**Kick-off: unmanned cargo helicopter, battery-electric**

Our customer is a rental firm that hires out aircraft by the week to hill farms, mountain huts and survey crews. The crews change, the yards are rough, and repairs happen beside a van. They want to send parcels where no road goes. We plan 120 a year.

What it must do:

- Carry 10 kg of cargo, in parcels up to 400 x 240 x 190 mm.
- Weigh 25 kg ready to fly, without cargo.
- Hover at full load for at least 14 minutes, on no more than 5.3 kW from a 44.4 V supply, which suits the firm's chargers.
- Take gusts and pull-ups of 2 g at full load without damage.
- With everything turning, stay inside a pad 3.0 m long and 2.4 m wide.
- Pack into a van bay of 1.5 x 1.1 x 1.0 m. Rotor blades may come off and lie alongside.
- After a loss of drive power, still come down steered.
- Have its batteries changed without tools. Rotor blades, and whatever touches the ground, must be changeable in the field with hand keys.
- Work in dry, dusty air up to 40 °C. Flight in rain isn't asked for.

The firm supplies its own all-round obstacle radar. It is eight-sided, 132 mm across flats, 60 mm high and 320 g, on an 84 mm foot with four M3 threads on a 70 mm circle. The lowest 16 mm is mount; everything above that needs an unbroken view of the horizon.

Works cost should be no more than €20,000 each at this volume, with tooling spread over the first year's build. Processes and suppliers are open.

Please come back with a layout, the sums behind it, and an honest list of what is missed or still has to be tested.

---

**A rotor for the pad**

Cargo and craft make 35 kg, or 343 N in the hover. The pad allows a rotor just under 2.4 m. I take 2.12 m, which leaves 140 mm a side for an untidy landing. A 1.8 m rotor would need 18% more power, because ideal hover power goes with one over the diameter. Over a disc of 3.53 m² the air moves down at √(343 / (2 × 1.225 × 3.53)) = 6.3 m/s. That is 2.2 kW ideal, or 3.3 kW at the shaft if the rotor is 65% efficient.

Two coaxial rotors would need no tail. They would also need a second head and pitch controls, and nested masts just where the radar's cable wants to run. I choose one rotor with four blades and a small tail rotor 1,331 mm behind the mast. The two discs clear each other by 65 mm.

The tail could be driven by a shaft from the main gears, but the boom has to fold. A 1 kW motor on the tail lets only wires cross the joint. At 29 N m of main torque the tail must push 29 / 1.331 = 22 N, which takes roughly 0.6 N m of the motor's rated 1.2.

**From 9,600 to 1,280 rpm**

A motor that gives the rotor's torque directly would be far too heavy. I use a 5 kW outrunner of 4.7 N m rated and 7.3 peak, geared down 7.5 to 1. One belt stage would need a pulley some 215 mm across, even with only 18 teeth on the motor's, and that would cut nearly 200 mm out of each side plate. So a belt goes from 24 to 45 teeth, and a 15-tooth pinion drives a 60-tooth wheel. The wheel is 123 mm across and needs a window of only 100 mm. The mast gets 35 N m rated and 55 peak.

The tooth force is 35.25 / 0.060 = 588 N rated. Wheel and pinion are case-hardened 16MnCr5, module 2, and the wheel is 14 mm wide. The big pulley sits on two sprag clutches of 17 N m each, against 7.3 × 1.875 = 13.7 N m at the peak. With them the rotor runs on when the motor stops.

A cast gearbox would need a tool that 120 a year can't carry well. I stand three milled 12 mm decks between two laser-cut plates of 1.9 mm, 80 mm apart, all in 7075. Dowels hold the decks in line. Plates this thin bend easily sideways, and the layshaft has a bearing in each of two decks, so a 6 mm bulkhead behind the mast keeps those two from swaying.

The mast is 15 mm outside and 9.5 inside. At 55 N m its plain wall sees 99 MPa of shear, and the rims of the 5 mm pin holes about four times that in tension. It is hardened 42CrMo4.

**The pull of a blade**

I take a blade as 0.59 kg with its centre at 0.53 m. At 134 rad/s it pulls 0.59 × 0.53 × 134² = 5.6 kN. Moulded carbon blades would be lighter but need tools and hours of lay-up. I rout two halves from phenolic laminate and glue them round a laser-cut steel spar, which carries the pull and brings the balance forward onto the pitch axis. The spar's narrowest section is 10.5 × 3.42 mm: 156 MPa in S355.

An 8 mm shoulder bolt holds each blade, at 5,600 / (2 × 50.3) = 56 MPa. It is also the folding hinge and, with its nut, the only thing to undo when a blade is changed. In the grip a thrust bearing takes the pull, with some 0.3 kN more from the grip itself, and passes it to an M6 screw in the spindle's end, at 5,900 / 20.1 = 294 MPa. That screw is the one to watch at overhauls.

Three servos move a swashplate. With a symmetric section it is mainly the blades' own mass that resists pitch. At 22 degrees I estimate 1.2 N m a blade, or 45 N at its 26.5 mm arm. Four blades on three 16.5 mm horns come to 1 N m a servo, against 2 rated and 5 at stall.

**A still radar over a turning head**

On the nose, mast and body would hide the view aft. Over the hub nothing does. The mast is hollow, so a thin tube stands still inside it, fixed at the lowest deck and steadied by two bearings at the mast's top. It carries the cable and keeps the dome from turning. The radar's window starts at 834 mm; in the hover the blade tips lie at about 743. With 2 degrees of cone and its full 4 of flap, a blade's axis ends at 706.5 + 1,044.5 × sin 6° = 816 mm, and at the lowest pitch its trailing edge stands 15 mm higher, at 831. A neck 16 mm shorter would let it into the view. The dome's seam lies at 884 mm, so that the heads of its four steel screws stay just above the window's top at 878.

**Skin, packs, legs**

The skins are 1.5 mm PC-ABS, formed in halves. Carbon laminate would save weight here and in the frame, but the cost aim decides against it. An 80 mm fan in the belly blows through the motor controller's fins and on past the motor.

Two packs of 44.4 V and 20 Ah slide onto T-shaped docks on the flanks. Each is held by one thumb screw and wired by one plug, and its cells sit forward to balance the tail. A hand-worked spring catch must back up that screw; its spring and its seats on pack and dock have yet to be worked out. Heavy plus leads run from both packs to a contactor, then to the controller; the minus leads go straight there. Rubber trim covers the frame's top edge where the plus leads cross it, and its lower edge where the minus leads pass about 2 mm under the metal. A reserve battery feeds servos and autopilot if the main supply fails.

Each skid is a bent 7075 strap held by four M4 screws. The cargo box is coated cloth over PP boards and hangs from two cross rails on four hooks. At 2 g each hook carries 10 × 2 × 9.81 / 4 = 49 N of cargo, and its share of the box. A zip holds the tub, and if it burst the cargo would fall. So two 20 mm straps, sewn to the lid and buckled round the tub, back it up; at 2 g each of their four runs would carry the same 49 N.

The boom hinges on its right side and latches on its left. Taking it off would mean three plugs to dirty and forget. Instead the three leads each keep a loop for the fold.

**Building and mending it**

The gears go between the decks first, then the side plates, motor, mast and head. Landing gear and skins follow, then boom, dome, packs and blades. For a new belt, the layshaft's top bearing cap comes off and the belt passes over the shaft's end.

**Check**

Two needs are missed, the mass and the steered descent, and I expect the hover's power to be missed at 40 °C. The model below also lacks three remedies: a catch behind the packs' screws, a reserve for the tail motor, and a boom whose bending is clear of the rotor's speed. All three hold up its release.

- Cargo: size met. The box is 281 x 455 mm inside, with about 195 mm of height, for a parcel of 400 x 240 x 190 mm. Carrying 10 kg hangs on the hover and 2 g tests below.
- Mass 25 kg: missed. My sum of the pieces is 28.7 kg, the price of metal and sheet plastic instead of carbon. Take-off is then 38.7 kg, and the hover needs about 29 of the rated 35 N m. Skins and frame weigh only about 4 kg together, so carbon there can't save 3.7. Before release the firm must agree to 28.7 kg and what the three missing remedies add, or the whole craft must be lightened.
- Power and hover time: to be tested. I expect just under 5.3 kW at 38.7 kg in air at 15 °C. At 40 °C the air thins to 1.127 kg/m³, and the hover takes up to √(1.225 / 1.127) = 1.04 times as much, some 5.5 kW. Each 100 g that the missing remedies add takes some 1.5 × 0.1 / 38.7 × 5,300 = 21 W more. So the craft must be lightened even if the firm accepts its mass. At 5.3 kW, 80% of 1,776 Wh lasts 16 minutes.
- 2 g: to be tested on the whole craft.
- Pad: met, at 2.60 x 2.12 m of the 3.0 x 2.4.
- Van bay: met, at about 1.2 x 0.93 x 0.90 m of the 1.5 x 1.1 x 1.0, with the boom folded and blades off.
- Steered descent: missed with the packs dead, and still to be tested. The reserve doesn't drive the tail motor, so with the packs dead only the fins hold the heading. The tail motor needs its own reserve, still to be sized, and the stop button must cut that too.
- Field changes: met. Thumb screws for packs, one bolt a blade, four screws a skid; the box's straps unbuckle and its tub unzips.
- 40 °C and dust: to be tested. The main gears run open in tacky grease, which must be looked at daily.
- Radar view: met in the hover, by 834 − 743 = 91 mm; not yet shown at full flap. Blades and body lie below the radar's window, even a straight blade at its full 4 degrees of flap, by 3 mm; the dome's seam and screws lie above it. How far a blade bends upward must be worked out, and the neck lengthened if that uses up the 3 mm.
- Cost: not costed. Formed skins, laser-cut plates, routed blades and bought drives serve it. Before release, quotes for pieces, tooling and assembly must be added up against the €20,000.

Weak spots; all three stay open:

- At the motor's peak torque the gear flanks are, by my estimate, past their lasting limit, and the tail would need 41 N, which brings its blades near stall. So the main controller, which can pass 200 A, must have its current limit set to the motor's rated 130 A. At 35 N m the tail needs 35 / 1.331 = 26 N and keeps 15 N to steer with. That costs climb: (35 − 29) × 134 = 800 W are left for it, or about 2 m/s.
- The boom's first bending, estimated at 18 to 20 Hz, lies close under the rotor's 21.3 Hz. The boom tube and its stub must be stiffened until a tap test, before any run, shows it well clear, and the first ground run must confirm that. The weight this adds must be balanced ahead of the mast, where the cells already fill the front of their cases. Tube, stub and balance have yet to be worked out.
- A tub 25 mm deeper would hang 1 mm above the ground line and touch down as soon as the skids spring. This one leaves 26 mm under its floor and 24 mm under the straps, with 195 mm inside for a 190 mm parcel. A drop test at full load must show that the skids spring less than those 24 mm.

design.py (build123d, millimetres) builds the pieces and their assembly, and ends with product, the parts list, where each made piece names the folder of its shop programs. Its other words: bodies: what moves as one, the first standing still; joins: how the copies of a body hold; joints: a tree, each at 0 in the pose drawn; stops: copies that meet at the end of a range; loops: pins that close a linkage; couples: gears, screws, belts and cables; springs: their two ends; cables: drawn only; order: each copy with the way it comes from, and how far; show: about six seconds of the product at work; yearly: how many are made in a year; spec: the ratings, loads, sizes and flows of such a product; drives: what moves each axis; tools: tool points with their payload; balances: it walks, flies, swims or balances. Part 1 of 6:

FILE: design.py
"""Electric cargo helicopter. x to the craft's left, y aft, z up; the mast stands on the z axis."""
import functools
import math
from bisect import bisect
from itertools import accumulate

from build123d import *


WALL, SEAM, BOND_LINE = 1.5, 0.5, 0.15
SPIGOT_IN = WALL + BOND_LINE
# y, bottom, top, half width, height of the widest line, fullness above, fullness below, lean of the sides
HULL = [
    (-545, 481, 491, 5, 486, 2, 2, 0),
    (-544, 476, 495, 10, 486, 2, 2, 0),
    (-540, 463, 505, 21, 484, 2, 2, 0),
    (-525, 430, 523, 39, 476, 2.1, 2, 0.02),
    (-500, 393, 538, 57, 461, 2.2, 2, 0.08),
    (-460, 347, 550, 78, 436, 2.45, 2, 0.14),
    (-400, 312, 563, 99, 404, 2.8, 2.1, 0.26),
    (-340, 290, 577, 115, 384, 3.2, 2.2, 0.37),
    (-280, 285, 591, 124, 380, 3.7, 2.3, 0.45),
    (-160, 289, 619, 123, 384, 4.6, 2.4, 0.51),
    (-70, 295, 633, 119, 388, 4.5, 2.5, 0.48),
    (20, 302, 637, 114, 394, 4.2, 2.5, 0.42),
    (140, 313, 630, 105, 408, 3.8, 2.5, 0.33),
    (260, 325, 614, 93, 434, 3.2, 2.4, 0.21),
    (362, 337, 596, 78, 457, 2.8, 2.2, 0.12),
    (440, 364, 579, 64, 470, 2.6, 2.2, 0.06),
    (470, 375, 573, 58, 473, 2.5, 2.2, 0.04),
    (500, 386, 561, 52, 475, 2.4, 2.3, 0.02),
    (553, 403.5, 550.5, 45, 477, 2.4, 2.4, 0),
    (570, 407, 548, 44, 477, 2.4, 2.4, 0),
]
RIDGE = 0.6  # roof and keel come to a slight ridge, so that each half leaves its tool
SWOOP = [(380, 100), (440, 262), (470, 340), (510, 404), (550, 452), (600, 492)]  # z, y of the shoulder that sweeps up the rear body
SWOOP_STEP, SWOOP_BLEND = 7, 30
FACET = [(296, -392, 2), (318, -404, 2.4), (339, -416, 3.4), (362, -441, 5.8), (382, -466, 7.4), (400, -486, 7.8), (425, -511, 7.8), (448, -531, 8.5), (470, -545, 9), (500, -560, 9)]  # chin: z, y at the middle, crown in mm for 1000 mm2
BELT_Z, JOINT_Y = 454, 555  # the seam between hood and chin; the boom joint
HOOP_Y, HOOP_RAKE = 250, 32  # the seam ahead of the rear fairing: where it crosses the belt, and its rake
ARCH = [(-318, 283), (-270, 313), (-215, 345), (-150, 364), (0, 368), (150, 368), (245, 364), (305, 353), (370, 335)]  # y, z of the open belly
NOTCHES = [[(-192, 340), (-166, 380), (-166, 442), (-84, 442), (-84, 340)], [(188, 340), (154, 380), (154, 442), (84, 442), (84, 340)]]  # for legs, docks and pack leads
COLLAR_Y, COLLAR_LONG, COLLAR_WIDE, COLLAR_Z = 8, 140, 93, 645
PANEL_ARC, PANEL_FOOT, PANEL_DEPTH = [(-150, 602), (-62, 600), (2, 581), (76, 549), (142, 514), (176, 484), (160, 464)], (-122, 464), 2.5  # y, z round the sunk side panel
VENTS = {"upper": [(-149, 595), (-56, 595), (-74, 574), (-147, 574)], "lower": [(-131, 513), (-68, 513), (-44, 471), (-111, 471)]}
VENT_R, MESH_HOLE, MESH_PITCH, MESH_T, MESH_RIM = 6.5, 3.8, 5.2, 1.8, 4
SCOOP_AT, SCOOP_DEEP, SCOOP_WIDE, SCOOP_LONG, SCOOP_RAMP, SCOOP_DRAFTS = (-390, 508), 9, 20, 110, 5, (42, 25, 32)  # drafts below, above and at the mouth
SCOOP_INLET = (5, 6.2)  # three drilled holes behind each screen: size and pitch
KEY_HOLES = [[(-465, 458), (-453, 458), (-458, 485)], [(-174, 458), (-163, 458), (-169, 482)]]
POSTS = {"hood front": (-190, 462, 61), "hood rear": (251, 483, 44), "chin nose": (-190, 436, 69), "chin front": (-61, 436, 67), "chin rear": (180, 436, 55), "fairing front": (269, 443, 43), "fairing rear": (361, 443, 26)}  # y, z and length of the shells' spacers
CLEATS = {"Nose": ("hood", -430), "Roof": ("hood", -130), "Back": ("hood", 130), "Keel": ("chin", -355), "Fairing": ("fairing", 460)}  # they tie the halves together at the spine: shell, y
CLEAT, CLEAT_X, SEAL_T = (36, 14, 7), -9, 1
FAIRING_CLEAT = (31, 14, 7)  # shorter, under the fairing's narrow roof
PAN_Z, PAN_T, PAN_POSTS = 370, 1.2, [(33, -320), (33, -200), (34, 40), (33, 232)]  # the belly pan shuts the drive in from below
PAN_OUTLINE = [(111, -328), (119, -280), (118.5, -184), (86, -184), (86, -128), (117, -128), (110, 0), (97, 116), (86, 116), (86, 172), (75, 232), (65, 290)]  # its left edge, notched for the legs
FAN_Y, FAN, FAN_BORE, FAN_BOLTS = -260, (80, 25), 76, 71.5  # under the pan; it blows up through the main controller's fins, and on to the motor and the vents
ROCKER_AT, ROCKER = (-70, -212), (19, 13)  # the reserve battery's switch in the pan
BUTTON_AT, BUTTON_D, BUTTON_SEAT = (-258, 365), 22, 120
CAMERA_Z, CAMERA_X, CAMERA_D, BEZEL = 402, 7, 7.8, (32, 13)
AERIALS = {"nose": (-477, 553, 23, 15), "first": (412, 590, 17, 13), "second": (512, 585, 16, 14)}  # y, top of the foot, its radius below and above
AERIAL_D, AERIAL_HIGH, LEAD_X = 22, 35, 5.5
LIDAR_AT, LIDAR_TILT, PLINTH, LIDAR = (-256, 597), 13.5, (48, 86, 15), (37, 28)
BOOM = [(550, 402.5, 551.5, 38, 477, 2.4, 2.4, 0), (557, 403.5, 550.5, 38, 477, 2.4, 2.4, 0), (620, 414, 542, 37.5, 478, 2.3, 2.3, 0), (680, 422, 535, 37, 478, 2.2, 2.2, 0), (770, 430, 528, 36.5, 478, 2.1, 2.1, 0),
        (860, 436, 521, 36, 478, 2, 2, 0), (950, 439.5, 515.5, 36, 477, 2, 2, 0), (1030, 441, 513, 36, 477, 2, 2, 0), (1100, 441, 513, 36, 477, 2, 2, 0)]
SLEEVE_FROM, SLEEVE_TO, SLEEVE_D = 1088, 1280, 72
FINS = {"lower": [(452, 960, 1079, 16), (400, 1004, 1095, 13), (361, 1037, 1110, 11), (297, 1089, 1137, 7), (283, 1110, 1144, 4.5), (277, 1130, 1147, 2.5)],
        "upper": [(506, 968, 1083, 14), (518, 984, 1082, 12), (532, 1004, 1082, 10), (543, 1032, 1087, 6.5), (549, 1066, 1091, 2.5)]}  # z, leading edge, trailing edge, thickness
FIN_SWEEP, FIN_CORE = 40, (305, 340, 375, 410, 451)
COVER_OUTLINE, COVER_HALF, SERVO_WINDOW = [(1116, 456), (1116, 447), (1143, 427), (1213, 427), (1235, 438), (1235, 456)], 29, (1141, 1203)
COVER_NOTCH, DRAINS, DRAIN_D = (1206, 5, 9), {"sleeve": (1266, 477), "lower": (1010, 428)}, 2.5  # y, width and height; y and z of the small holes in sleeve and fin
ROD_SLOT, ROD_SLOT_Y = 9, 1228  # the pushrod's way out of the cover: its width, and where the sloping floor ends in a blunt edge

# ---- Packs
PACK_X, PACK_Z, PACK_LONG, PACK_WIDE, PACK_HIGH, PACK_BEVEL, PACK_WALL = 200, 412, 456, 110, 116, (15, 18), 1.7
PACK_CAP, PACK_FACE, PACK_PORTS, PACK_BAND = 23, (72, 86), (48.5, 29), (22, 26, 2)
CAP_BEVEL, CAP_LUG = (11.5, 13.8), (17, 13, 14, 0.9)  # the lugs that ramp from the cap's corners down to the case: width at root and tip, length, thickness at the tip
CELLS, CELLS_FROM, FOAM = (84, 100, 215), 9, (60, 8, 200)  # the cells lie at the front of the case, and balance the tail
CELL_STOP_T, CELL_STOP_WINDOW, MANAGER = 4, (72, 102), (70, 76, 14)  # a bulkhead at each end of the cells
CELL_STOP_GAP = 0.4  # each bulkhead is so much smaller than the case all round; it is glued standing on the case's floor
DOCK_X, DOCK_LONG, DOCK_NECK, DOCK_HEAD, DOCK_LOCK = 130, 34, (18, 7.6), (26, 7), 6
PACK_SOCKET, CONNECTOR, CONNECTOR_POLES, PLUG_LONG = (112, 16), (38, 17, 16), 11, 20  # its place behind the cells; the housing of a 150 A two-pole connector

# ---- Landing gear and cargo box
GEAR_MID, TRACK, LEAN, SPLAY = -6, 432, 16, 37
KNUCKLE_Z, KNUCKLE_REACH, GEAR_TUBE_Z, CLAMP_Z, RAIL_AHEAD = 234, 247, 392, 269, 25
LEG_D, RAIL_D, TUBE_WALL, SADDLE_X, SADDLE_SCREW = 25.4, 19.05, 1.2, 32, 22
SKID_T, SKID_WIDE, SKID_OFF, LOOP_R, ARCH_R, SKID_RISE, SKID_ARCH = 3.42, 26, 8, 76, 30, 32, (95, 132)
SKID_EDGE = 0.3  # the strap's edges are broken, as the craft is carried by them
KNUCKLE_OUTLINE, KNUCKLE_WIDE, SLOT_TOP, LEG_FLOOR = [(16, 32.5), (16, 4), (20, 0), (20, -10), (16, -14), (16, -38), (0, -38), (0, -17), (-16, 4), (-16, 32.5)], 36, -17, 8
BOX, BOX_Y, BOX_Z, LID_Z, BOX_CORNER, BOX_EDGE, CLOTH, BOARD_T = (284, 458, 208), -9, 26, 195, 22, 12, 1.5, 3  # the tub hangs 26 mm above the ground, as the skids spring; a drop test must show that this is enough
HOOK_X, HOOK_Y, HOOK_WIDE, HOOK_WASHER = 104, 206, 8, (4.3, 20, 1.2)  # what the box hangs by
ZIP_T, ZIP_SLIDER_X = 1.2, 108
TUB_STRAP, TUB_STRAP_Y = (20, 1.5), 186  # two straps back up the zip: width and thickness; their place beside the hooks

# ---- Electronics: tray, its top (1) or underside (-1), place along the tray, length, height and screw rows
UNITS = {"Main controller": ("controller", -1, 0, 108, 30, (-30, 30)), "Altimeter": ("autopilot", -1, -70, 50, 16, (0,)), "Autopilot": ("autopilot", 1, -30, 66, 18, (-30, 30)),
         "Contactor": ("autopilot", 1, 60, 36, 38, (0,)), "Backup battery": ("autopilot", -1, 30, 70, 20, (0,)), "Radio": ("radio", 1, -30, 50, 18, (0,)), "Tail controller": ("radio", 1, 30, 46, 16, (0,))}
PLUGS = {"AUTOPILOT": (-31, -52, 8), "RADIO": (-5, -52, 4), "RADAR": (9.5, -52, 4), "TAIL": (24, -52, 3), "PACK2": (-30, -62, 3), "FAN": (-14, -62, 2), "STOP": (-2, -62, 2), "CONTACTOR": (10, -62, 2), "PACK1": (24, -62, 3),
         **{f"SERVO{k + 1}": (14 * k - 25, -42, 3) for k in range(4)}, "PACKS": (-33.5, -16, 2), "RESERVE": (33.5, -16, 2)}  # on the power board: the place of pin 1, and the number of pins
PLUG_PITCH = {"PACKS": (0, 5), "RESERVE": (0, 5), **{f"SERVO{k + 1}": (3.96, 0) for k in range(4)}}  # from pin to pin: XT30 and JST VH; the others are JST XH
UNIT_WIDE, UNIT_FLANGE, BOARD, STANDOFF, SPACER_STUD = 54, 2, (76, 140, 1.6), 6, 6
DAMPER_D, DAMPER_HIGH = 10, 20  # the autopilot's mounts under its weight; it swings on them below half the rotor's frequency
UNIT_LIFT = {"Autopilot": DAMPER_HIGH, "Altimeter": 38}  # the altimeter hangs in the nose, where it sees the ground past rails and cargo

# ---- Shop standards
PITCH = {2: 0.4, 2.5: 0.45, 3: 0.5, 4: 0.7, 5: 0.8, 6: 1, 8: 1.25}
CLEAR = {2: 2.4, 2.5: 2.9, 3: 3.4, 4: 4.5, 5: 5.5, 6: 6.6}
CAP_HEAD = {2: 3.8, 2.5: 4.5, 3: 5.5, 4: 7, 5: 8.5, 6: 10, 8: 13}
LOCK_NUT = {3: (5.5, 2.4, 4), 4: (7, 3.2, 5), 6: (10, 5.2, 7)}  # ISO 10511: across flats, hexagon, height
WASHER = {4: (4.3, 9, 0.8), 6: (6.4, 12, 1.6)}  # ISO 7089: bore, outside, thickness
BEARINGS = {"6902": (15, 28, 7), "6901": (12, 24, 6), "6802": (15, 24, 5), "6806": (30, 42, 7), "6001": (12, 28, 8), "MR126": (6, 12, 4), "684": (4, 9, 4), "686": (6, 13, 5), "6800": (10, 19, 5)}
THRUSTS = {"51102": (15, 28, 9), "51101": (12, 26, 9), "F6-12M": (6, 12, 4.5)}
SHAFT_WASHERS = {"51102": 28, "51101": 26, "F6-12M": 11.8}  # their outside
NEEDLES = (12, 15, 21, 12)  # HK1512 on an inner ring: bore, raceway, outside, width
LEAD_IN, BOND = 0.4, 0.1  # chamfer at the mouth of a seat; play of a bonded seat
N7, K5, TIGHT = 0.01, 0.008, 0.02  # how tight a ball bearing sits in its housing and on its shaft, and a pin or bush in its hole
RETAINED = 0.02  # play of a seat that is filled with retaining compound
SHIM = 0.5
SEATS = {name: (d - N7, wide) for name, (_, d, wide) in BEARINGS.items()}
RETAINED_SEATS = {name: (d + RETAINED, wide) for name, (_, d, wide) in BEARINGS.items()}
X, Y, Z = Vector(1, 0, 0), Vector(0, 1, 0), Vector(0, 0, 1)

FRAME_HALF, FRAME_T, DECK_T, TRAY_T = 40, 1.9, 12, 6
LOWER_Z, MOTOR_DECK_Z, BLOCK_Z = 408, 480, 558
LOWER_DECK, MOTOR_DECK, BLOCK = (-166, 148), (-226, 68), (-64, 68)  # from and to along y
LOWER_SCREWS, MOTOR_DECK_SCREWS, BLOCK_SCREWS = (-139, -75, 0, 51, 121), (-175, -75, 0, 56), (-48, 10, 58)
LOWER_DOWELS, MOTOR_DECK_DOWELS, BLOCK_DOWELS, DOWEL = (-95, 60), (-105, 30), (-57, 35), (3, 8)  # they hold the bearings of the three decks in line
DOWEL_FLOAT = 0.5  # each deck's rear dowel stands in a round hole of the side frame, and its front one in a slot with so much room fore and aft
LOWER_WINDOWS = [(-139, 22), (-103, 16), (-40, 34), (58, 72), (121, 22)]  # middle along y, length
MOTOR_DECK_WINDOWS = [(-112, 24), (-30, 16), (38, 34)]
WINDOW_WIDE, POCKET_R = 58, 5
GEAR_BULKHEAD_Y, GEAR_BULKHEAD_SCREWS = 57, (3, 54)  # it keeps the motor deck from swaying sideways over the lower deck, so that layshaft and mast stay parallel
GEAR_BULKHEAD_GAP = 0.2  # it stands on the lower deck and stops short of the motor deck, so that the dowels alone set their distance
RIM_SLOT, PINCH_ACCESS = (68, 18), (22, 15, 43)  # the main gear's rim runs through it; a key reaches the gear hub's pinch screws through two holes: size, place across and height
TRAYS = {"controller": (-260, 408), "autopilot": (-335, 486), "radio": (162, 504), "power": (232, 408)}  # middle along y, underside
TRAY_LONG, TRAY_RAIL, TRAY_GRID, TRAY_SCREW = 150, 33, 30, 45
FRAME_OUTLINE = [(-415, 470), (-340, 406), (312, 406), (400, 446), (400, 506), (240, 518), (112, 518), (72, 572), (-62, 572), (-108, 500), (-415, 500)]
FRAME_WINDOWS = [[(-376, 478), (-322, 423), (-278, 423), (-278, 478)], [(-264, 423), (-204, 423), (-204, 474), (-264, 478)], [(-176, 427), (-74, 427), (-74, 473), (-176, 473)],
                 [(-50, 420.5), (50, 420.5), (50, 473), (-50, 473)], [(64, 426), (166, 426), (166, 496), (84, 496), (64, 470)], [(194, 423), (238, 423), (238, 496), (194, 496)],
                 [(-32, 500), (50, 500), (50, 552), (-32, 552)], [(282, 425), (318, 425), (346, 458), (374, 458), (374, 494), (282, 500)]]
CABLE_WINDOWS, CABLE_EDGE, CABLE_FOOT, TRIM = (0, 1, 2, 4, 5), (-345, -170), (-195, -150), (0.8, 1.8)  # the windows and the lengths of the top and lower edges that leads pass; wall and lip of their trim

# ---- Main drive
MAST_D, MAST_BORE, MAST_FOOT, MAST_TOP = 15, 9.525, 413, 760
MODULE, GEAR_TEETH, PINION_TEETH, SHIFT, BACKLASH = 2, 60, 15, 0.3, 0.2  # wheel and pinion are case-hardened, and run in tacky EP gear grease; the backlash allows for the quench, and all comes off the pinion
GEAR_Z, GEAR_FACE, GEAR_WEB, GEAR_RIM, GEAR_BORE, GEAR_BOLTS = 435, 14, 4, 51.5, 30, 23.5
GEAR_SPOKES, SPOKE_WIDE, SPOKE_SPAN = 6, 12, (29.5, 49)  # a screw stands at the foot of each spoke
GEAR_CORNER, ROOT_RADIUS, TOOTH_CHAMFER = 1.5, 0.7, 0.5  # the corners under the rim, the roots and the teeth's ends are eased for the quench
MAGNET, MAGNET_SEAT, HALL_GAP = (6, 3), (6.3, 1), 1.5  # two magnets are set in epoxy under the spokes, and stand proud of the steel
GEAR_PIN_Z, GEAR_FLANGE, THRUST_Z = 453, (28.5, 7), 474
PIN_SEAT, PIN_HEAD, PIN_THREAD, PIN_TAPPED, PIN_D, PIN_TIP = 18, (9, 4), (6, 6), 7.3, 5, 5  # two fitted pins drive through the mast's wall at each hub, and stop short of the dome tube
JAW_HALF, SLIT, PINCH_AT, PINCH_DOWN = 11, (2.5, 12), 12, 5  # each hub is slit, and two screws draw it tight on the mast
LAY_Y = -MODULE * (GEAR_TEETH + PINION_TEETH) / 2
BELT_PITCH, BELT_WIDE, BELT_BACK, PITCH_LINE = 5, 20, 1.7, 0.57  # HTD 375-5M-20
BIG_TEETH, SMALL_TEETH, GROOVE_R, GROOVE_DEEP, GROOVE_FLANK, LAND_R = 45, 24, 1.6, 2.16, 6, 0.45  # the HTD 5M groove
PULLEY_Z, PULLEY_FACE, FLANGE_T = 452, 22, 2
FREEWHEEL, FREEWHEEL_GRIP, LAY_CORNER = (15, 35, 11), 0.05, 0.5  # CSK15, two side by side; still tight in a hot pulley
CAP_SPIGOT, CAP_FLANGE, CAP_BOLTS = (34, 8), (50, 3), 21  # with this cap off, the belt passes over the layshaft's end
MOTOR_Y, MOTOR_D, MOTOR_LONG, MOTOR_SHAFT, MOTOR_BOLTS = LAY_Y - 100, 66, 74, 10, 15
MOUNT_T, MOUNT_SCREWS = 4.76, (30, 42)
MOTOR_Z = MOTOR_DECK_Z + DECK_T + MOUNT_T
HALL_AT = (35.5, 20)
MOTOR_KEY = (3, 20, 1.8, 1.4)  # DIN 6885 A: square, length, depth in the shaft and in the hub
MOTOR_RATING = (4.7, 7.3, 9600)  # N m at 130 A and at 200 A, rpm
RATIO = BIG_TEETH / SMALL_TEETH * GEAR_TEETH / PINION_TEETH

# ---- Swashplate and servos
SWASH_Z, SERVO_Z, HORN = 603, 535, 16.5
FIXED_R, FIXED_DROP, TURNING_R, TURNING_RISE = 4 * HORN / math.sqrt(3), 4, 27, 7
SWASH_BALL, SWASH_PLAY = (22, 26, 12, 9), 0.06  # polymer spherical bearing EGLM-15: ball, outside, widths; its E10 bore slides on the mast
SERVO = dict(long=40, wide=20, high=38, ear=27, ear_t=2.5, ears=54, holes=(48, 10), hole=3.4, shaft=10, horn=HORN)  # the standard 40 x 20 case
BALL_D, BALL_LONG, EYE_D, EYE_T, ROD_START, ROD_END = 7, 9, 10, 3.5, 10, 16  # M3 rod end
ROD_D, BULKHEAD_T, BRACKET_PIN = 5, 6, -70
DRIVER_Z, DRIVER_R, DRIVER_FLAT, SCISSOR_ARM, SCISSOR_LINK, SCISSOR_WIDE = 651, 15.5, (0.5, 9.5), 24, 31, 6

# ---- Rotor head. Stations run outward from the mast
ROTOR_Z, ROTOR_R, BLADES, AZIMUTH, PRECONE, BLADE_PITCH = 706, 1060, 4, 45, 2, 5
HUB_CORE, HUB_ARM, HUB_ARM_D, HUB_TOP, HUB_PIN_Z = 20, 29, 24, 25, 8.5
SPINDLE_D, SPINDLE_FROM, SPINDLE_PIN, FLAP_PIN, FLAP_ROOM = 12, 9, 15.5, 6, (12.2, 13.4)  # each spindle flaps 4 degrees about a pin, against its damper
DAMPER, DAMPER_TO = (18, 8), 30  # it stands proud of the arm
GRIP_FROM, GRIP_SHOULDER, OUTER_BEARING, SPINDLE_TO = 31, 64, 73.5, 81.5
TIP_RELIEF = 0.5  # the tip bearing's seat runs on past its outer ring, so that the thrust bearing alone takes the blade's pull
GRIP_NECK, GRIP_TAPER, GRIP_D, GRIP_FLAT, FORK_TAPER, FORK_D, CHEEK, FORK_FROM, BLADE_BOLT = 29, (56, 68), 33, 12.5, (84, 100), 38, 17.5, 103, 119
FORK_BORE, LINER = 28.2, (100, 129)  # the bearings go in through the fork, and a liner then makes its cheeks solid
BLADE_SCREW, TAIL_SPINDLE = (8, 40, 6, 11, 13, 5.5), (6, 16, 5, 6, 10, 4.5)  # shoulder screws: shoulder, its length, thread, its length, head, its height
BOLT_FIT, BOLT_COLLAR = 8.03, (8.1, 15, 3)  # collars cover the undercuts at both ends of the shoulder
ARM_REACH, ARM_SCREWS = 26.5, (47, 55)
ROOT_T, ROOT_WIDE, CHORD, BLADE_T, BLADE_FLARE, PITCH_AXIS = 14, 30, 68, 8.5, (26, 120), 0.27
BLADE_LONG, NOSE = ROTOR_R - BLADE_BOLT, -PITCH_AXIS * CHORD
HALF_FOIL = [(0, 0.035), (0.012, 0.155), (0.05, 0.296), (0.12, 0.415), (0.2, 0.478), (0.32, 0.5), (0.5, 0.441), (0.75, 0.275), (1, 0.05)]  # symmetric: shares of the chord and of the thickness
SPAR_T, SPAR_EDGES, SPAR_EYE, SPAR_TO, BLADE_BUSH = 3.42, (-14.6, -4.1), 25, BLADE_LONG - 6, (8.02, 12, 10)  # the steel spar carries the pull, and balances the blade on its pitch axis
HOLLOW_SPAN, HOLLOW_FROM, HOLLOWS = (150, BLADE_LONG - 10), -2, [(9, 3.2), (16, 2.8), (23, 2.3), (30, 1.7), (36, 1.1), (41, 0.55)]  # behind the spar, in each half: rear edge and depth of each step
AIRFOIL = [(0, 0.27, 0.27), (0.012, 0.43, 0.15), (0.05, 0.64, 0.06), (0.12, 0.84, 0.015), (0.2, 0.96, 0), (0.32, 1, 0), (0.5, 0.9, 0), (0.75, 0.56, 0), (1, 0.1, 0)]  # the tail blades: share of the chord; top and underside as shares of the thickness

# ---- Dome
DOME_Z, DOME_SEAM = 815, 69  # no flapping blade reaches the radar's window, and the seam's screws lie above it
DOME_WALL, BOWL_WALL, BOWL_MOUTH = 2, 3, 150
DOME_SIDE = [(90, 0), (103, 16), (108, 42), (103, 69)]  # r, height
DOME_CROWN = [(103, 69), (99, 76), (91, 81), (50, 85), (0, 86.5)]
GATE_LAND = (3, 5, 1.8)  # a flat on the crown, where the sprue is cut off: its radius above and below, and its height
DOME_TUBE, DOME_TUBE_WALL, DOME_TUBE_Z = 7.938, 0.9, (392, 786)
BELL_Z, NECK_Z, NECK_BOLTS, CAP_SCREWS = 732, 772, 35, 4

# ---- Boom and its joint
BOOM_Z, BOOM_TUBE, BOOM_WALL = 477, 38.1, 0.9  # the tube inside the boom's shell
STUB_FROM, BOOM_BLOCKS, BOOM_BLOCK_T, BOOM_BLOCK_HIGH = 254, (260, 390), 10, 50
JOINT_HALF, JOINT_HIGH, JOINT_FLANGE, JOINT_SPIGOT, JOINT_BOSS = 38, 73.5, 2, 10, 24
PAD_X, PAD_HIGH, HINGE_X, KNUCKLE_R, KNUCKLES, FOLD = 43, 34, -49, 5, ((9.9, 21.9), (-34, -22.1)), 140  # the hinge on the right side
HINGE_BORES = (4.03, 4 - TIGHT)  # the pin turns in one knuckle and is tight in the other
LATCH_PIVOT, LATCH_OPEN, LATCH_SPRING_Y = (49, 22), 10.5, 44  # from the joint's face
KEEPER, KEEPER_BAR, TOOTH_DROP, TOOTH_RAMP = (24, 3, 32, 8), 9, 3.5, 22  # the keeper: from and to ahead of the joint, half its height, thickness
LATCH_SPRING = (6, 0.6, 8.5, 12)  # outside, wire, fitted and free length
LATCH_OUTLINE = [(7, -36), (28, -36), (66, -5), (66, 31), (7, 34)]

# ---- Tail rotor
TAIL_Y, TAIL_X, TAIL_R, TAIL_AZIMUTH, TAIL_PITCH = 1331, -66, 206, 9, 8
TAIL_HALF, TAIL_PLATE_T, TAIL_BLOCK_Y, TAIL_BLOCK_LONG, TAIL_BLOCK_HIGH, TAIL_SOCKET = 26, 3.04, 1282, 22, 42, 26
TAIL_PLATE = [(-49, -21), (-26, -21), (-12, -27), (35, -27), (35, 20), (20, 27), (-12, 27), (-26, 21), (-49, 21)]
TAIL_PLATE_SCREWS, AERIAL_SCREWS, AERIAL_LEAD = [(-38, -14), (-38, 14)], [(29, 12), (29, -16)], (27, -2)
TAIL_SHAFT, TAIL_MOTOR_D, TAIL_MOTOR_BOLTS = 6, 44, 12.5
TAIL_HUB, TAIL_GRIP, TAIL_GRIP_FROM, TAIL_BOLT, TAIL_ARM, TAIL_TAB = 10, 15, 10.5, 44, 14, 3
TAIL_ROOT_T, TAIL_CHORDS, TAIL_BLADE_T = 5, (35, 25), 4
TAIL_SLOT_FROM, TAIL_LINER = TAIL_BOLT - 8, (33, 49)  # a liner fills the bearing bore in each fork
SPIDER_SLEEVE, SPIDER_BUSH = (-8.5, 16.5), (6.04, 8, 6)  # the spider slides on two PTFE-lined bushes, far enough apart not to jam
SLIDER_X, SPIDER_X, CRANK_Y, CRANK_Z, PUSHROD_X, TAIL_SERVO_Y = -40, -47, 1297, 445, -14, 1180
TAIL_SERVO = dict(long=35, wide=15, high=29, ear=20, ear_t=2, ears=49, holes=(42, 0), hole=2.4, shaft=9, horn=8.5)  # the mini 35 x 15 case


# ================= Features that many pieces share =================
def spot(x, y, z, way=Z):
    """A place on a face; its z axis points out of the face."""
    return Location(Plane((x, y, z), z_dir=way))


def around(count, place, start=0):
    return [Rot(0, 0, start + 360 / count * k) * place for k in range(count)]


def eased(profile):
    """A profile of (r, z) corners; a third value chamfers that corner."""
    out = []
    for before, (r, z, *c), after in zip(profile[-1:] + profile[:-1], profile, profile[1:] + profile[:1]):
        out += [tuple(Vector(r, z) + (Vector(*p[:2]) - Vector(r, z)).normalized() * c[0])[:2] for p in (before, after)] if c else [(r, z)]
    return out


def section(profile):
    return Face(Wire.make_polygon([(r, 0, z) for r, z in eased(profile)]))


def outline(corners, radius=0, plane=Plane.XY):
    with BuildSketch(plane) as s:
        Polygon(*corners, align=None)
        if radius:
            fillet(s.vertices(), radius)
    face = s.sketch.face()
    return face if face.normal_at().dot(plane.z_dir) > 0 else -face


def blended(sketch, radius):
    """A sketch with its inside corners rounded for the cutter."""
    face = sketch.face()
    inside = [v for v in face.vertices() if sum(face.is_inside(Vector(v) + Vector(0.05, 0).rotate(Axis.Z, 15 * k + 4)) for k in range(24)) > 12]
    return face.fillet_2d(radius, inside)


def block(x0, x1, y0, y1, z0, z1):
    return Solid.make_box(x1 - x0, y1 - y0, z1 - z0, Plane((x0, y0, z0)))


ON, UNDER = (Align.CENTER, Align.CENTER, Align.MIN), (Align.CENTER, Align.CENTER, Align.MAX)


def holes(spots, d, depth):
    with Locations(*spots):
        Cylinder(d / 2, depth, align=UNDER, mode=Mode.SUBTRACT)


def tapped(spots, size, depth):
    """A blind thread, drilled three pitches deeper."""
    holes(spots, size, depth)
    holes(spots, round(size - PITCH[size], 1), depth + 3 * PITCH[size])


def seat(spots, d, depth):
    """A bore with a lead-in."""
    holes(spots, d, depth)
    with Locations(*spots):
        Cone(d / 2, d / 2 + LEAD_IN, LEAD_IN, align=UNDER, mode=Mode.SUBTRACT)


def boss(spots, d, high):
    with Locations(*spots):
        Cylinder(d / 2, high, align=ON)


def windows(places, wide, depth):
    """Lightening windows across a deck: (y, length) each."""
    with BuildSketch() as s:
        for y, long in places:
            with Locations((0, y)):
                RectangleRounded(wide, long, POCKET_R)
    extrude(s.sketch, amount=depth, mode=Mode.SUBTRACT)


def edges_of(ys, z):
    """Where the side frames' screws enter a deck."""
    return [spot(side * FRAME_HALF, y, z, X * side) for side in (1, -1) for y in ys]


def tube(d, wall, long):
    with BuildPart() as piece:
        Cylinder(d / 2, long, align=ON)
        holes([Pos(0, 0, long)], d - 2 * wall, long)
    return piece.part


# ================= Standard parts =================
def socket(flats, top, depth):
    extrude(Pos(0, 0, top) * outline([(flats / math.sqrt(3) * math.cos(k * math.pi / 3), flats / math.sqrt(3) * math.sin(k * math.pi / 3)) for k in range(6)]), amount=-depth, mode=Mode.SUBTRACT)


def make_cap_screw(d, long):
    with BuildPart() as screw:
        revolve(section([(0, -long), (d / 2, -long), (d / 2, 0), (CAP_HEAD[d] / 2, 0), (CAP_HEAD[d] / 2, d), (0, d)]), Axis.Z)
        socket(0.78 * d, d, 0.55 * d)
    return screw.part


def make_button_screw(d, long):
    with BuildPart() as screw:
        revolve(section([(0, -long), (d / 2, -long), (d / 2, 0), (0.95 * d, 0), (0.6 * d, 0.55 * d), (0, 0.55 * d)]), Axis.Z)
        socket(0.64 * d, 0.55 * d, 0.33 * d)
    return screw.part


def make_shoulder_screw(shoulder, long, d, threaded, head, high):
    with BuildPart() as screw:
        revolve(section([(0, -long - threaded), (d / 2, -long - threaded), (d / 2, -long), (shoulder / 2, -long), (shoulder / 2, 0), (head / 2, 0), (head / 2, high, 0.5), (0, high)]), Axis.Z)
        socket(shoulder / 2, high, 0.6 * high)
    return screw.part


def make_set_screw(d, long):
    with BuildPart() as screw:
        revolve(section([(0, -long), (d / 2, -long), (d / 2, 0), (0, 0)]), Axis.Z)
        socket(d / 2, 0, 0.45 * d)
    return screw.part


def make_tapping_screw(d, long):
    with BuildPart() as screw:
        revolve(section([(0, -long), (0.1 * d, -long), (d / 2, 0.8 * d - long), (d / 2, 0), (0.95 * d, 0), (0.95 * d, 0.48 * d), (0.62 * d, 0.83 * d), (0, 0.83 * d)]), Axis.Z)
    return screw.part


def make_lock_nut(d):
    flats, hexagon, high = LOCK_NUT[d]
    with BuildPart() as nut:
        with BuildSketch():
            RegularPolygon(flats / 2, 6, major_radius=False)
        extrude(amount=hexagon)
        Cylinder(0.46 * flats, high, align=ON)
        holes([Pos(0, 0, high)], d, high)
    return nut.part


def make_dowel(d, long):
    with BuildPart() as pin:
        revolve(section([(0, 0), (d / 2, 0, d / 10), (d / 2, long, d / 10), (0, long)]), Axis.Z)
    return pin.part


def make_ring(bore, d, long):
    return tube(d, (d - bore) / 2, long)


def make_insert():
    with BuildPart() as insert:
        Cylinder(2, 4, align=UNDER)
        holes([Pos()], 3, 4)
    return insert.part


def make_inner_ring(name):
    bore, d, wide = BEARINGS[name]
    return make_ring(bore, bore + 0.32 * (d - bore), wide)


def make_outer_ring(name):
    bore, d, wide = BEARINGS[name]
    return make_ring(bore + 0.32 * (d - bore) + 0.1, d, wide)


def make_shaft_washer(name):
    """The race of a thrust bearing that turns with its shaft; it stands on z = 0."""
    bore, _, high = THRUSTS[name]
    return make_ring(bore, SHAFT_WASHERS[name], high / 3)


def make_housing_washer(name):
    """The other race, with the balls in their cage."""
    bore, d, high = THRUSTS[name]
    with BuildPart() as race:
        revolve(section([(bore / 2 + 0.6, high / 3), (d / 2 - 0.6, high / 3), (d / 2 - 0.6, high * 2 / 3), (d / 2, high * 2 / 3), (d / 2, high), (bore / 2 + 0.2, high), (bore / 2 + 0.2, high * 2 / 3), (bore / 2 + 0.6, high * 2 / 3)]), Axis.Z)
    return race.part


def make_rod_end():
    """The eye lies round z, the shank along x."""
    with BuildPart() as eye:
        Cylinder(EYE_D / 2, EYE_T)
        boss([spot(BALL_D / 2, 0, 0, X)], 3, ROD_END - BALL_D / 2)
        Sphere(BALL_D / 2 + 0.03, mode=Mode.SUBTRACT)
    return eye.part


def make_rod_ball():
    with BuildPart() as ball:
        Sphere(BALL_D / 2)
        Cylinder(2.05, BALL_LONG)
        Cylinder(1.53, BALL_LONG, mode=Mode.SUBTRACT)
    return ball.part


def make_rod(centres):
    """A control rod for rod ends so far apart."""
    long = round(centres - 2 * ROD_START)
    with BuildPart() as rod:
        Cylinder(ROD_D / 2, long, align=ON)
        tapped([spot(0, 0, long), spot(0, 0, 0, -Z)], 3, 8)
    return rod.part


def ear_holes(s, z):
    return [Pos(x, y - s["shaft"], z) for x in {s["holes"][1] / 2, -s["holes"][1] / 2} for y in (s["holes"][0] / 2, -s["holes"][0] / 2)]


def ball_height(s):
    """From a servo's base to the middle of the ball on its horn."""
    return s["high"] + 6 + BALL_LONG / 2


def make_servo(s):
    """The output lies on z; the case stands on z = 0 and reaches toward -y."""
    with BuildPart() as case:
        with Locations((0, -s["shaft"], 0)):
            Box(s["wide"], s["long"], s["high"], align=ON)
        fillet(case.edges().filter_by(Axis.Z), 2)
        with Locations((0, -s["shaft"], s["ear"])):
            Box(s["wide"] - 4, s["ears"], s["ear_t"], align=ON)
        holes(ear_holes(s, s["ear"] + s["ear_t"]), s["hole"], s["ear_t"])
        holes([Pos(0, 0, s["high"])], 6.05, 8)
    return case.part


def make_servo_horn(s):
    """The 25-tooth output with its clamped horn, which points along x."""
    with BuildPart() as horn:
        boss([Pos(0, 0, s["high"] - 8)], 6, 9)
        with BuildSketch(Plane.XY.offset(s["high"] + 1)):
            Circle(5)
            with Locations((s["horn"] / 2, 0)):
                SlotCenterToCenter(s["horn"], 7)
        extrude(amount=5)
        holes([Pos(s["horn"], 0, s["high"] + 6)], 3, 5)
    return horn.part


# ================= Skin =================
def smooth(rows, at):
    """The row at a place between the given ones, on curves that never overshoot them."""
    k = min(max(bisect([r[0] for r in rows], at) - 1, 0), len(rows) - 2)

    def rate(i, c):
        some = rows[max(i - 1, 0):i + 2]
        near = [(b[c] - a[c]) / (b[0] - a[0]) for a, b in zip(some, some[1:])]
        return 2 * near[0] * near[-1] / (near[0] + near[-1]) if near[0] * near[-1] > 0 else 0

    h = rows[k + 1][0] - rows[k][0]
    t = (at - rows[k][0]) / h
    return [(1 + 2 * t) * (1 - t) ** 2 * rows[k][c] + t * (1 - t) ** 2 * h * rate(k, c) + t * t * (3 - 2 * t) * rows[k + 1][c] + t * t * (t - 1) * h * rate(k + 1, c) for c in range(len(rows[0]))]


def ring(row, count, ridge=0):
    """Evenly spaced points round the pear-shaped section of one row, from its right side."""
    y, z0, z1, half, mid, above, below, lean = row
    fine = []
    for k in range(721):
        c, s = -math.sin(k * math.pi / 360), -math.cos(k * math.pi / 360)
        n, high = (above, z1 - mid) if s > 0 else (below, mid - z0)
        r = (abs(c) ** n + abs(s) ** n) ** (-1 / n)
        taper = 1 - lean * (math.hypot(r * s, 0.15) - 0.15) / 0.86 * (s > 0)
        fine.append((half * taper * r * c, y, mid + high * r * s))
    run = [0, *accumulate(math.dist(a, b) for a, b in zip(fine, fine[1:]))]
    spots = [(bisect(run, s := run[-1] * k / count) - 1, s) for k in range(count)]
    points = [Vector(fine[i]) + (Vector(fine[i + 1]) - Vector(fine[i])) * ((s - run[i]) / (run[i + 1] - run[i])) for i, s in spots]
    points[count // 2] += Z * ridge * (above - 2)
    points[0] -= Z * 3 * ridge * (below - 2)
    return points[count // 4:] + points[:count // 4]


def narrowing(y, z):
    """Behind and below the shoulder the body is narrower by one step: the share of its width that is left."""
    z = min(max(z, SWOOP[0][0]), SWOOP[-1][0] - 1)
    edge = smooth(SWOOP, z)[1]
    t = min(max((y - edge) / math.hypot(1, smooth(SWOOP, z + 1)[1] - edge) / SWOOP_BLEND + 0.5, 0), 1)
    return 1 - SWOOP_STEP / smooth(HULL, y)[3] * t * t * (3 - 2 * t)


def flank(y, z):
    """The point of the canopy's left side at y and z, and the way it faces."""
    def point(y, z):
        _, z0, z1, half, mid, above, below, lean = smooth(HULL, y)
        s, n = ((z - mid) / (z1 - mid), above) if z > mid else ((mid - z) / (mid - z0), below)
        return Vector(half * (1 - lean * (math.hypot(s, 0.15) - 0.15) / 0.86 * (z > mid)) * (1 - s ** n) ** (1 / n), y, z)
    return point(y, z), (point(y + 1, z) - point(y - 1, z)).cross(point(y, z + 1) - point(y, z - 1)).normalized()


@functools.cache
def rings_of(part):
    if part == "canopy":
        return [ring(smooth(HULL, HULL[0][0] + 910 * (k / 31) ** 1.9), 44, RIDGE) for k in range(32)]
    if part == "boom":
        return [ring(smooth(BOOM, y), 24) for y in range(BOOM[0][0], BOOM[-1][0] + 1, 50)]
    return [[Vector(p.X * narrowing(y, p.Z), y, p.Z) for p in ring(smooth(HULL, y), 56, RIDGE)] for y in range(176, JOINT_Y + 12, 13)]


@functools.cache
def hull(part, inset):
    """The smooth body of the canopy, the rear or the boom, or the one that lies so far inside it."""
    rings, wires = rings_of(part), []
    last = len(rings) - 1
    for k, points in enumerate(rings):
        moved = []
        for i, p in enumerate(points):
            inward = (rings[min(k + 1, last)][i] - rings[max(k - 1, 0)][i]).cross(points[(i + 1) % len(points)] - points[i - 1]).normalized() * inset
            moved.append(p + Vector(inward.X, inset if (part, k) == ("canopy", 0) else inward.Y * (0 < k < last), inward.Z))
        wires.append(Wire([Edge.make_spline(moved, periodic=True, parameters=list(range(len(moved) + 1)))]))
    return Solid.make_loft(wires)


def across(face):
    """A side-view outline carried across the left half of the body."""
    return Solid.extrude(Pos(-10, 0, 0) * face, (160, 0, 0))


def side_view(corners, radius=0):
    return outline(corners, radius, Plane.YZ)


def facet(inset):
    """What is cut from under the nose to leave its crowned, sloping face."""
    wires = []
    for k in range(13):
        z, y, crown = smooth(FACET, FACET[0][0] + (FACET[-1][0] - FACET[0][0]) * k / 12)
        slope = smooth(FACET, z + 1)[1] - y
        points = [Vector(x, y + crown * x * x / 1000 + inset * math.hypot(1, slope, crown * x / 500), z) for x in range(-140, 141, 35)]
        wires.append(Wire([Edge.make_spline(points, parameters=list(range(9))), *Wire.make_polygon([points[-1], (140, -600, z), (-140, -600, z), points[0]], close=False).edges()]))
    return Solid.make_loft(wires)


def panel(inset):
    """What is cut from the flank to sink the side panel; its edge slopes at 45 degrees."""
    rim = Wire([Edge.make_spline([(0, *p) for p in PANEL_ARC]), *Wire.make_polygon([(0, *p) for p in (PANEL_ARC[-1], PANEL_FOOT, PANEL_ARC[0])], close=False).edges()])
    runs = [[edge.position_at(k / count) for k in range(count + 1)] for edge, count in zip(rim.edges(), (10, 6, 6))]

    def wire(rise, x=None):
        edges = []
        for r, run in enumerate(runs):
            points = []
            for k, p in enumerate(run):
                on, normal = flank(p.Y, p.Z)
                ways = [(b - a).normalized() for a, b in ((run[k - 1], p) if k else runs[r - 1][-2:], (p, run[k + 1]) if k < len(run) - 1 else runs[(r + 1) % 3][:2])]
                out = normal.cross(ways[0] + ways[1]).normalized() * math.sqrt(2 / (1 + ways[0].dot(ways[1])))
                q = on + normal * rise + out * (rise + 1.41 * inset)
                points.append(Vector(x or q.X, q.Y, q.Z))
            edges.append(Edge.make_spline(points, parameters=list(range(len(points)))))
        return Wire(edges)

    return Solid.make_loft([wire(-7, 20), wire(-7), wire(2), wire(2, 145)], ruled=True).cut(hull("canopy", PANEL_DEPTH + inset))


def scoop_floor():
    """The ramp of an air scoop, at its mouth; x runs aft."""
    on, normal = flank(*SCOOP_AT)
    aft = Vector(-normal.Y / normal.X, 1, 0).normalized()
    return Location(Plane(on - normal * SCOOP_DEEP, x_dir=aft, z_dir=normal)) * Rot(0, SCOOP_RAMP, 0)


def scoop(inset):
    def wire(h):
        below, above, mouth = (h * math.tan(math.radians(a)) + inset / math.cos(math.radians(a)) for a in SCOOP_DRAFTS)
        return Wire.make_polygon([(x, y, h) for x, y in ((-SCOOP_LONG, -SCOOP_WIDE / 2 - below), (mouth, -SCOOP_WIDE / 2 - below), (mouth, SCOOP_WIDE / 2 + above), (-SCOOP_LONG, SCOOP_WIDE / 2 + above))])
    return scoop_floor() * Solid.make_loft([wire(-inset), wire(20)], ruled=True)


def scoop_mouth():
    """The middle of the scoop's raked end wall."""
    return scoop_floor() * Rot(0, SCOOP_DRAFTS[2] - 90, 0) * Pos(5, 0, 0)


def scoop_inlets():
    """A row of holes in that wall."""
    d, pitch = SCOOP_INLET
    return [round_hole(at.Y + 1, at.Z, d) for k in (-1, 0, 1) for at in [(scoop_mouth() * Pos(0, k * pitch, 0)).position]]


def seat_x(post):
    return FRAME_HALF + FRAME_T + POSTS[post][2] + WALL


def dimple(x, y, z, d, inset):
    """What is cut from the skin to leave a flat seat."""
    def wire(h):
        rim = around(12, Pos(d / 2 + 0.4 * inset + h, 0, h - inset), 17)
        return Wire([Edge.make_spline([(spot(x, y, z, X) * at).position for at in rim], periodic=True)])
    return Solid.make_loft([wire(0), wire(8)], ruled=True)

def dimples(inset, *shells):
    return [dimple(seat_x(post), y, z, 7, inset) for post, (y, z, _) in POSTS.items() if post.split()[0] in shells]


@functools.cache
def canopy(inset):
    """The front body with its roof collar, or the room so far inside it."""
    with BuildPart() as body:
        add(hull("canopy", inset))
        with BuildSketch(Plane.XY.offset(COLLAR_Z - 50)):
            with Locations((0, COLLAR_Y)):
                Ellipse(COLLAR_LONG / 2 - inset, COLLAR_WIDE / 2 - inset, rotation=90)
        extrude(amount=60 + inset)
        add([facet(inset), panel(inset), scoop(inset)], mode=Mode.SUBTRACT)
        add(dimples(inset, "hood", "chin"), mode=Mode.SUBTRACT)
    return body.part


@functools.cache
def fairing(inset):
    return hull("rear", inset).cut(*dimples(inset, "fairing"))


def hoop(side):
    """All that lies ahead of (-1) or behind (1) the raked seam."""
    ends = [(HOOP_Y + side * SEAM / 2 + math.tan(math.radians(HOOP_RAKE)) * (z - BELT_Z), z) for z in (250, 700)]
    return side_view([*ends, (side * 700, 700), (side * 700, 250)])


def belly():
    with BuildSketch(Plane.YZ) as s:
        with BuildLine():
            Spline(*ARCH)
            Polyline(ARCH[-1], (ARCH[-1][0] + 40, 323), (ARCH[-1][0] + 40, 250), (ARCH[0][0] - 45, 250), ARCH[0])
        make_face()
    return s.sketch.face()


def pad_notch():
    return side_view([(JOINT_Y + way * (JOINT_BOSS + 1), BOOM_Z + up * (PAD_HIGH + 4)) for way, up in ((-1, -1), (1, -1), (1, 1), (-1, 1))], 5)


def round_hole(y, z, d):
    return Face(Wire.make_circle(d / 2, Plane((0, y, z), z_dir=X)))


def openings(shell, side):
    """What is routed out of a formed shell, seen from the side."""
    screws = [round_hole(y, z, CLEAR[3]) for post, (y, z, _) in POSTS.items() if post.split()[0] == shell]
    return screws + {"hood": [hoop(1).translate((0, -SEAM, 0)), *(side_view(v, VENT_R) for v in VENTS.values()), *(side_view(k, 1.7) for k in KEY_HOLES), *scoop_inlets()],
                     "chin": [hoop(1).translate((0, -SEAM, 0)), belly(), *(side_view(n, 10) for n in NOTCHES), *[round_hole(*BUTTON_AT, BUTTON_D + 0.4)] * (side == "left")],
                     "fairing": [hoop(-1).translate((0, SEAM, 0)), belly(), pad_notch()], "boom": [pad_notch()]}[shell]


def camera_place():
    z, y, crown = smooth(FACET, CAMERA_Z)
    return Location(Plane((0, y, z), x_dir=X, z_dir=(0, -1, smooth(FACET, z + 1)[1] - y)))


def lidar_place():
    return Pos(0, *LIDAR_AT) * Rot(LIDAR_TILT, 0, 0)


def drilled_holes(shell, side):
    """Beside the spine, for the leads in the left halves and the cleats' screws in the right ones: (place, diameter)."""
    if side == "right":
        return [(cleat_place(name) * Pos(0, 0, 2), CLEAR[3]) for name, (on, _) in CLEATS.items() if on == shell]
    roof = lambda y: (Pos(LEAD_X, y, smooth(HULL, y)[2] + 2), 5)
    return {"hood": [roof(AERIALS["nose"][0]), roof(LIDAR_AT[0])], "chin": [(camera_place() * Pos(CAMERA_X, 0, 2), 8)], "fairing": [roof(AERIALS[a][0]) for a in ("first", "second")], "boom": []}[shell]


def formed(shell, side, inset):
    """The body that a shell lies on, at so much under its outside."""
    if shell == "chin" and side == "left":
        return canopy(inset).cut(dimple(BUTTON_SEAT, *BUTTON_AT, BUTTON_D + 6, inset))
    return {"hood": canopy, "chin": canopy, "fairing": fairing, "boom": functools.partial(hull, "boom")}[shell](inset)


SHELL_BOX = {"hood": (-600, 360, BELT_Z + SEAM / 2, COLLAR_Z), "chin": (-600, 300, 250, BELT_Z - SEAM / 2), "fairing": (180, JOINT_Y - JOINT_FLANGE - BOND_LINE / 2, 250, 700),
             "boom": (JOINT_Y + JOINT_FLANGE + BOND_LINE / 2, SLEEVE_FROM - SEAM, 250, 700)}


@functools.cache
def half_shell(shell):
    """A left half before the holes that only one side has."""
    with BuildPart() as half:
        add(formed(shell, "right", 0) & block(BOND_LINE / 2, 150, *SHELL_BOX[shell]))
        add(formed(shell, "right", WALL), mode=Mode.SUBTRACT)
        add([across(face) for face in openings(shell, "right")], mode=Mode.SUBTRACT)
    return half.part


def make_shell(shell, side):
    with BuildPart() as half:
        if side == "right":
            add(half_shell(shell).mirror(Plane.YZ))
        else:
            add(half_shell(shell))
            if shell == "chin":
                add(dimple(BUTTON_SEAT, *BUTTON_AT, BUTTON_D + 6, WALL) & hull("canopy", WALL / 2))
                add([dimple(BUTTON_SEAT, *BUTTON_AT, BUTTON_D + 6, 0), across(openings(shell, side)[-1])], mode=Mode.SUBTRACT)
        for at, d in drilled_holes(shell, side):
            holes([at], d, 8)
    return half.part


@functools.cache
def grille(vent):
    window = side_view(VENTS[vent], VENT_R)
    box, under = window.bounding_box(), PANEL_DEPTH + WALL + BOND
    rows = range(int(box.size.Z / MESH_PITCH / 0.866) + 1)
    centres = [Vector(0, box.min.Y + MESH_PITCH * (i + j % 2 / 2), box.min.Z + 2.4 + 0.866 * MESH_PITCH * j) for j in rows for i in range(int(box.size.Y / MESH_PITCH) + 1)]
    rim = Face(window.outer_wire().offset_2d(MESH_RIM))
    with BuildPart() as mesh:
        add(across(rim) & block(20, 150, -200, 0, 400, 700) & hull("canopy", under))
        add(hull("canopy", under + MESH_T), mode=Mode.SUBTRACT)
        with BuildSketch(Plane.YZ):
            with Locations(*((c.Y, c.Z) for c in centres if window.is_inside(c))):
                RegularPolygon(MESH_HOLE / 2, 6, major_radius=False, rotation=30)
        extrude(amount=140, mode=Mode.SUBTRACT)
    return mesh.part


def make_grille(vent, side):
    with BuildPart() as mesh:
        add(grille(vent) if side == "left" else grille(vent).mirror(Plane.YZ))
    return mesh.part


def make_scoop_screen():
    with BuildPart() as screen:
        with BuildSketch():
            RectangleRounded(8, SCOOP_WIDE, 2)
            with GridLocations(1, 3.4, 1, 5):
                SlotOverall(5, 1.6, mode=Mode.SUBTRACT)
        extrude(amount=MESH_T)
    return screen.part


@functools.cache
def cleat_place(name):
    """Where a cleat's screw meets the outside of the right half; z is square to the skin."""
    shell, y = CLEATS[name]

    def point(x, y):
        line = Axis((x, y, BOOM_Z - 40), -Z if shell == "chin" else Z)
        return max((p for p, _ in hull("rear" if shell == "fairing" else "canopy", 0).find_intersection_points(line)), key=lambda p: p.dot(line.direction))

    across, along = point(CLEAT_X + 3, y) - point(CLEAT_X - 3, y), point(CLEAT_X, y + 3) - point(CLEAT_X, y - 3)
    return Location(Plane(point(CLEAT_X, y), x_dir=across, z_dir=across.cross(along) * (-1 if shell == "chin" else 1)))


def make_cleat(name):
    """It is bonded under the left half, and reaches under the right one."""
    at, (wide, long, deep) = cleat_place(name), FAIRING_CLEAT if name == "Fairing" else CLEAT
    with BuildPart() as cleat:
        add(at * block(-7, wide - 7, -long / 2, long / 2, -WALL - deep, 8) & hull("rear" if CLEATS[name][0] == "fairing" else "canopy", WALL + BOND))
        holes([at], 4, WALL + deep)
    return cleat.part


def pan_screws(z):
    return [spot(side * x, y, z, -Z) for x, y in PAN_POSTS for side in (1, -1)]


def fan_screws(z):
    return [spot(i * FAN_BOLTS / 2, j * FAN_BOLTS / 2, z, -Z) for i in (1, -1) for j in (1, -1)]


def make_belly_pan():
    with BuildPart() as pan:
        extrude(outline([*PAN_OUTLINE, *((-x, y) for x, y in PAN_OUTLINE[::-1])], 4), amount=PAN_T)
        with BuildSketch():
            with Locations((0, FAN_Y)):
                Circle(FAN_BORE / 2)
            with Locations(ROCKER_AT):
                Rectangle(*ROCKER)
            with Locations((BUTTON_SEAT, BUTTON_AT[0])):
                RectangleRounded(110, BUTTON_D + 12, 4)
        extrude(amount=PAN_T, mode=Mode.SUBTRACT)
        holes([*pan_screws(0), *(Pos(0, FAN_Y, 0) * at for at in fan_screws(0))], CLEAR[3], PAN_T)
    return pan.part


def make_camera_bezel():
    with BuildPart() as bezel:
        add(camera_place() * block(-BEZEL[0] / 2, BEZEL[0] / 2, -BEZEL[1] / 2, BEZEL[1] / 2, -4, 1.6) & facet(-BOND))
        holes([camera_place() * Pos(CAMERA_X, 0, 2)], CAMERA_D + BOND, 8)
    return bezel.part


def make_aerial_foot(which):
    y, top, below, above = AERIALS[which]
    roof = smooth(HULL, y)[2]
    with BuildPart() as foot:
        add(Pos(0, y, 0) * Solid.revolve(section([(0, roof - 16), (below, roof - 16), (below, roof + 1), (above, top), (0, top)]), 360, Axis.Z))
        add(hull("canopy" if y < 0 else "rear", -BOND), mode=Mode.SUBTRACT)
        holes([Pos(0, y, top)], 17 + BOND, 40)
    return foot.part


LIDAR_SCREWS = [spot(0, way * 12, PLINTH[2] - 3, -Z) for way in (1, -1)]


def make_lidar_plinth():
    wide, long, high = PLINTH
    with BuildPart() as plinth:
        for z, less in ((-14, 0), (8, 0), (8.1, 4), (high, 10)):
            with BuildSketch(Plane(lidar_place()).offset(z)):
                RectangleRounded(wide - less, long - less, 4)
        loft(ruled=True)
        add(lidar_place() * block(-wide / 2 + 8, wide / 2 - 8, -long / 2 + 9, long / 2 - 9, -20, high - 3), mode=Mode.SUBTRACT)
        add(hull("canopy", -BOND), mode=Mode.SUBTRACT)
        holes([lidar_place() * at for at in LIDAR_SCREWS], CLEAR[3], 3)
        holes([lidar_place() * Pos(0, 0, high)], 9, 3)
    return plinth.part


def fin_place(which):
    z, y, *_ = FINS[which][0]
    return Pos(0, y, z) * Rot(FIN_SWEEP * (which == "lower"), 0, 0)


def make_fin(which):
    """The lower fin is hollow, and open at its root."""
    def wire(z, lead, trail, thick):
        shape = [(1, 0.1), (0.7, 0.33), (0.35, 0.5), (0.1, 0.36), (0, 0)]
        points = [Vector(side * thick * t, lead + (trail - lead) * s, z) for side, run in ((1, shape), (-1, shape[-2::-1])) for s, t in run]
        return Wire([Edge.make_spline(points, parameters=[0, 1, 2, 3, 3.7, 4.4, 5.4, 6.4, 7.4]), Edge.make_line(points[-1], points[0])])

    rows = sorted(FINS[which])
    root, tip = FINS[which][0][0], FINS[which][-1][0]
    core = [Solid.make_loft([wire(z, lead + 7, 0.84 * trail + 0.16 * lead, thick - 3.2) for z, lead, trail, thick in (smooth(rows, z) for z in FIN_CORE)])] if which == "lower" else []
    with BuildPart() as fin:
        add(fin_place(which).inverse() * Solid.make_loft([wire(*smooth(rows, tip + (root - tip) * (k / 12) ** 1.7)) for k in range(13)]).cut(hull("boom", -BOND), *core))
        if which in DRAINS:
            holes([fin_place(which).inverse() * spot(20, *DRAINS[which], X)], DRAIN_D, 40)
    return fin.part


def tail_servo_place():
    return Location(Plane((PUSHROD_X + ball_height(TAIL_SERVO), TAIL_SERVO_Y, CRANK_Z - BALL_LONG / 2 + TAIL_SERVO["horn"]), x_dir=Z, z_dir=-X))


COVER_SCREWS = [spot(12, y, COVER_OUTLINE[2][1] + 5, -Z) for y in (SERVO_WINDOW[0] + 6, SERVO_WINDOW[1] - 5)]


def along_boom(y, d, long):
    return Solid.make_cylinder(d / 2, long, Plane((0, y, BOOM_Z), z_dir=Y))
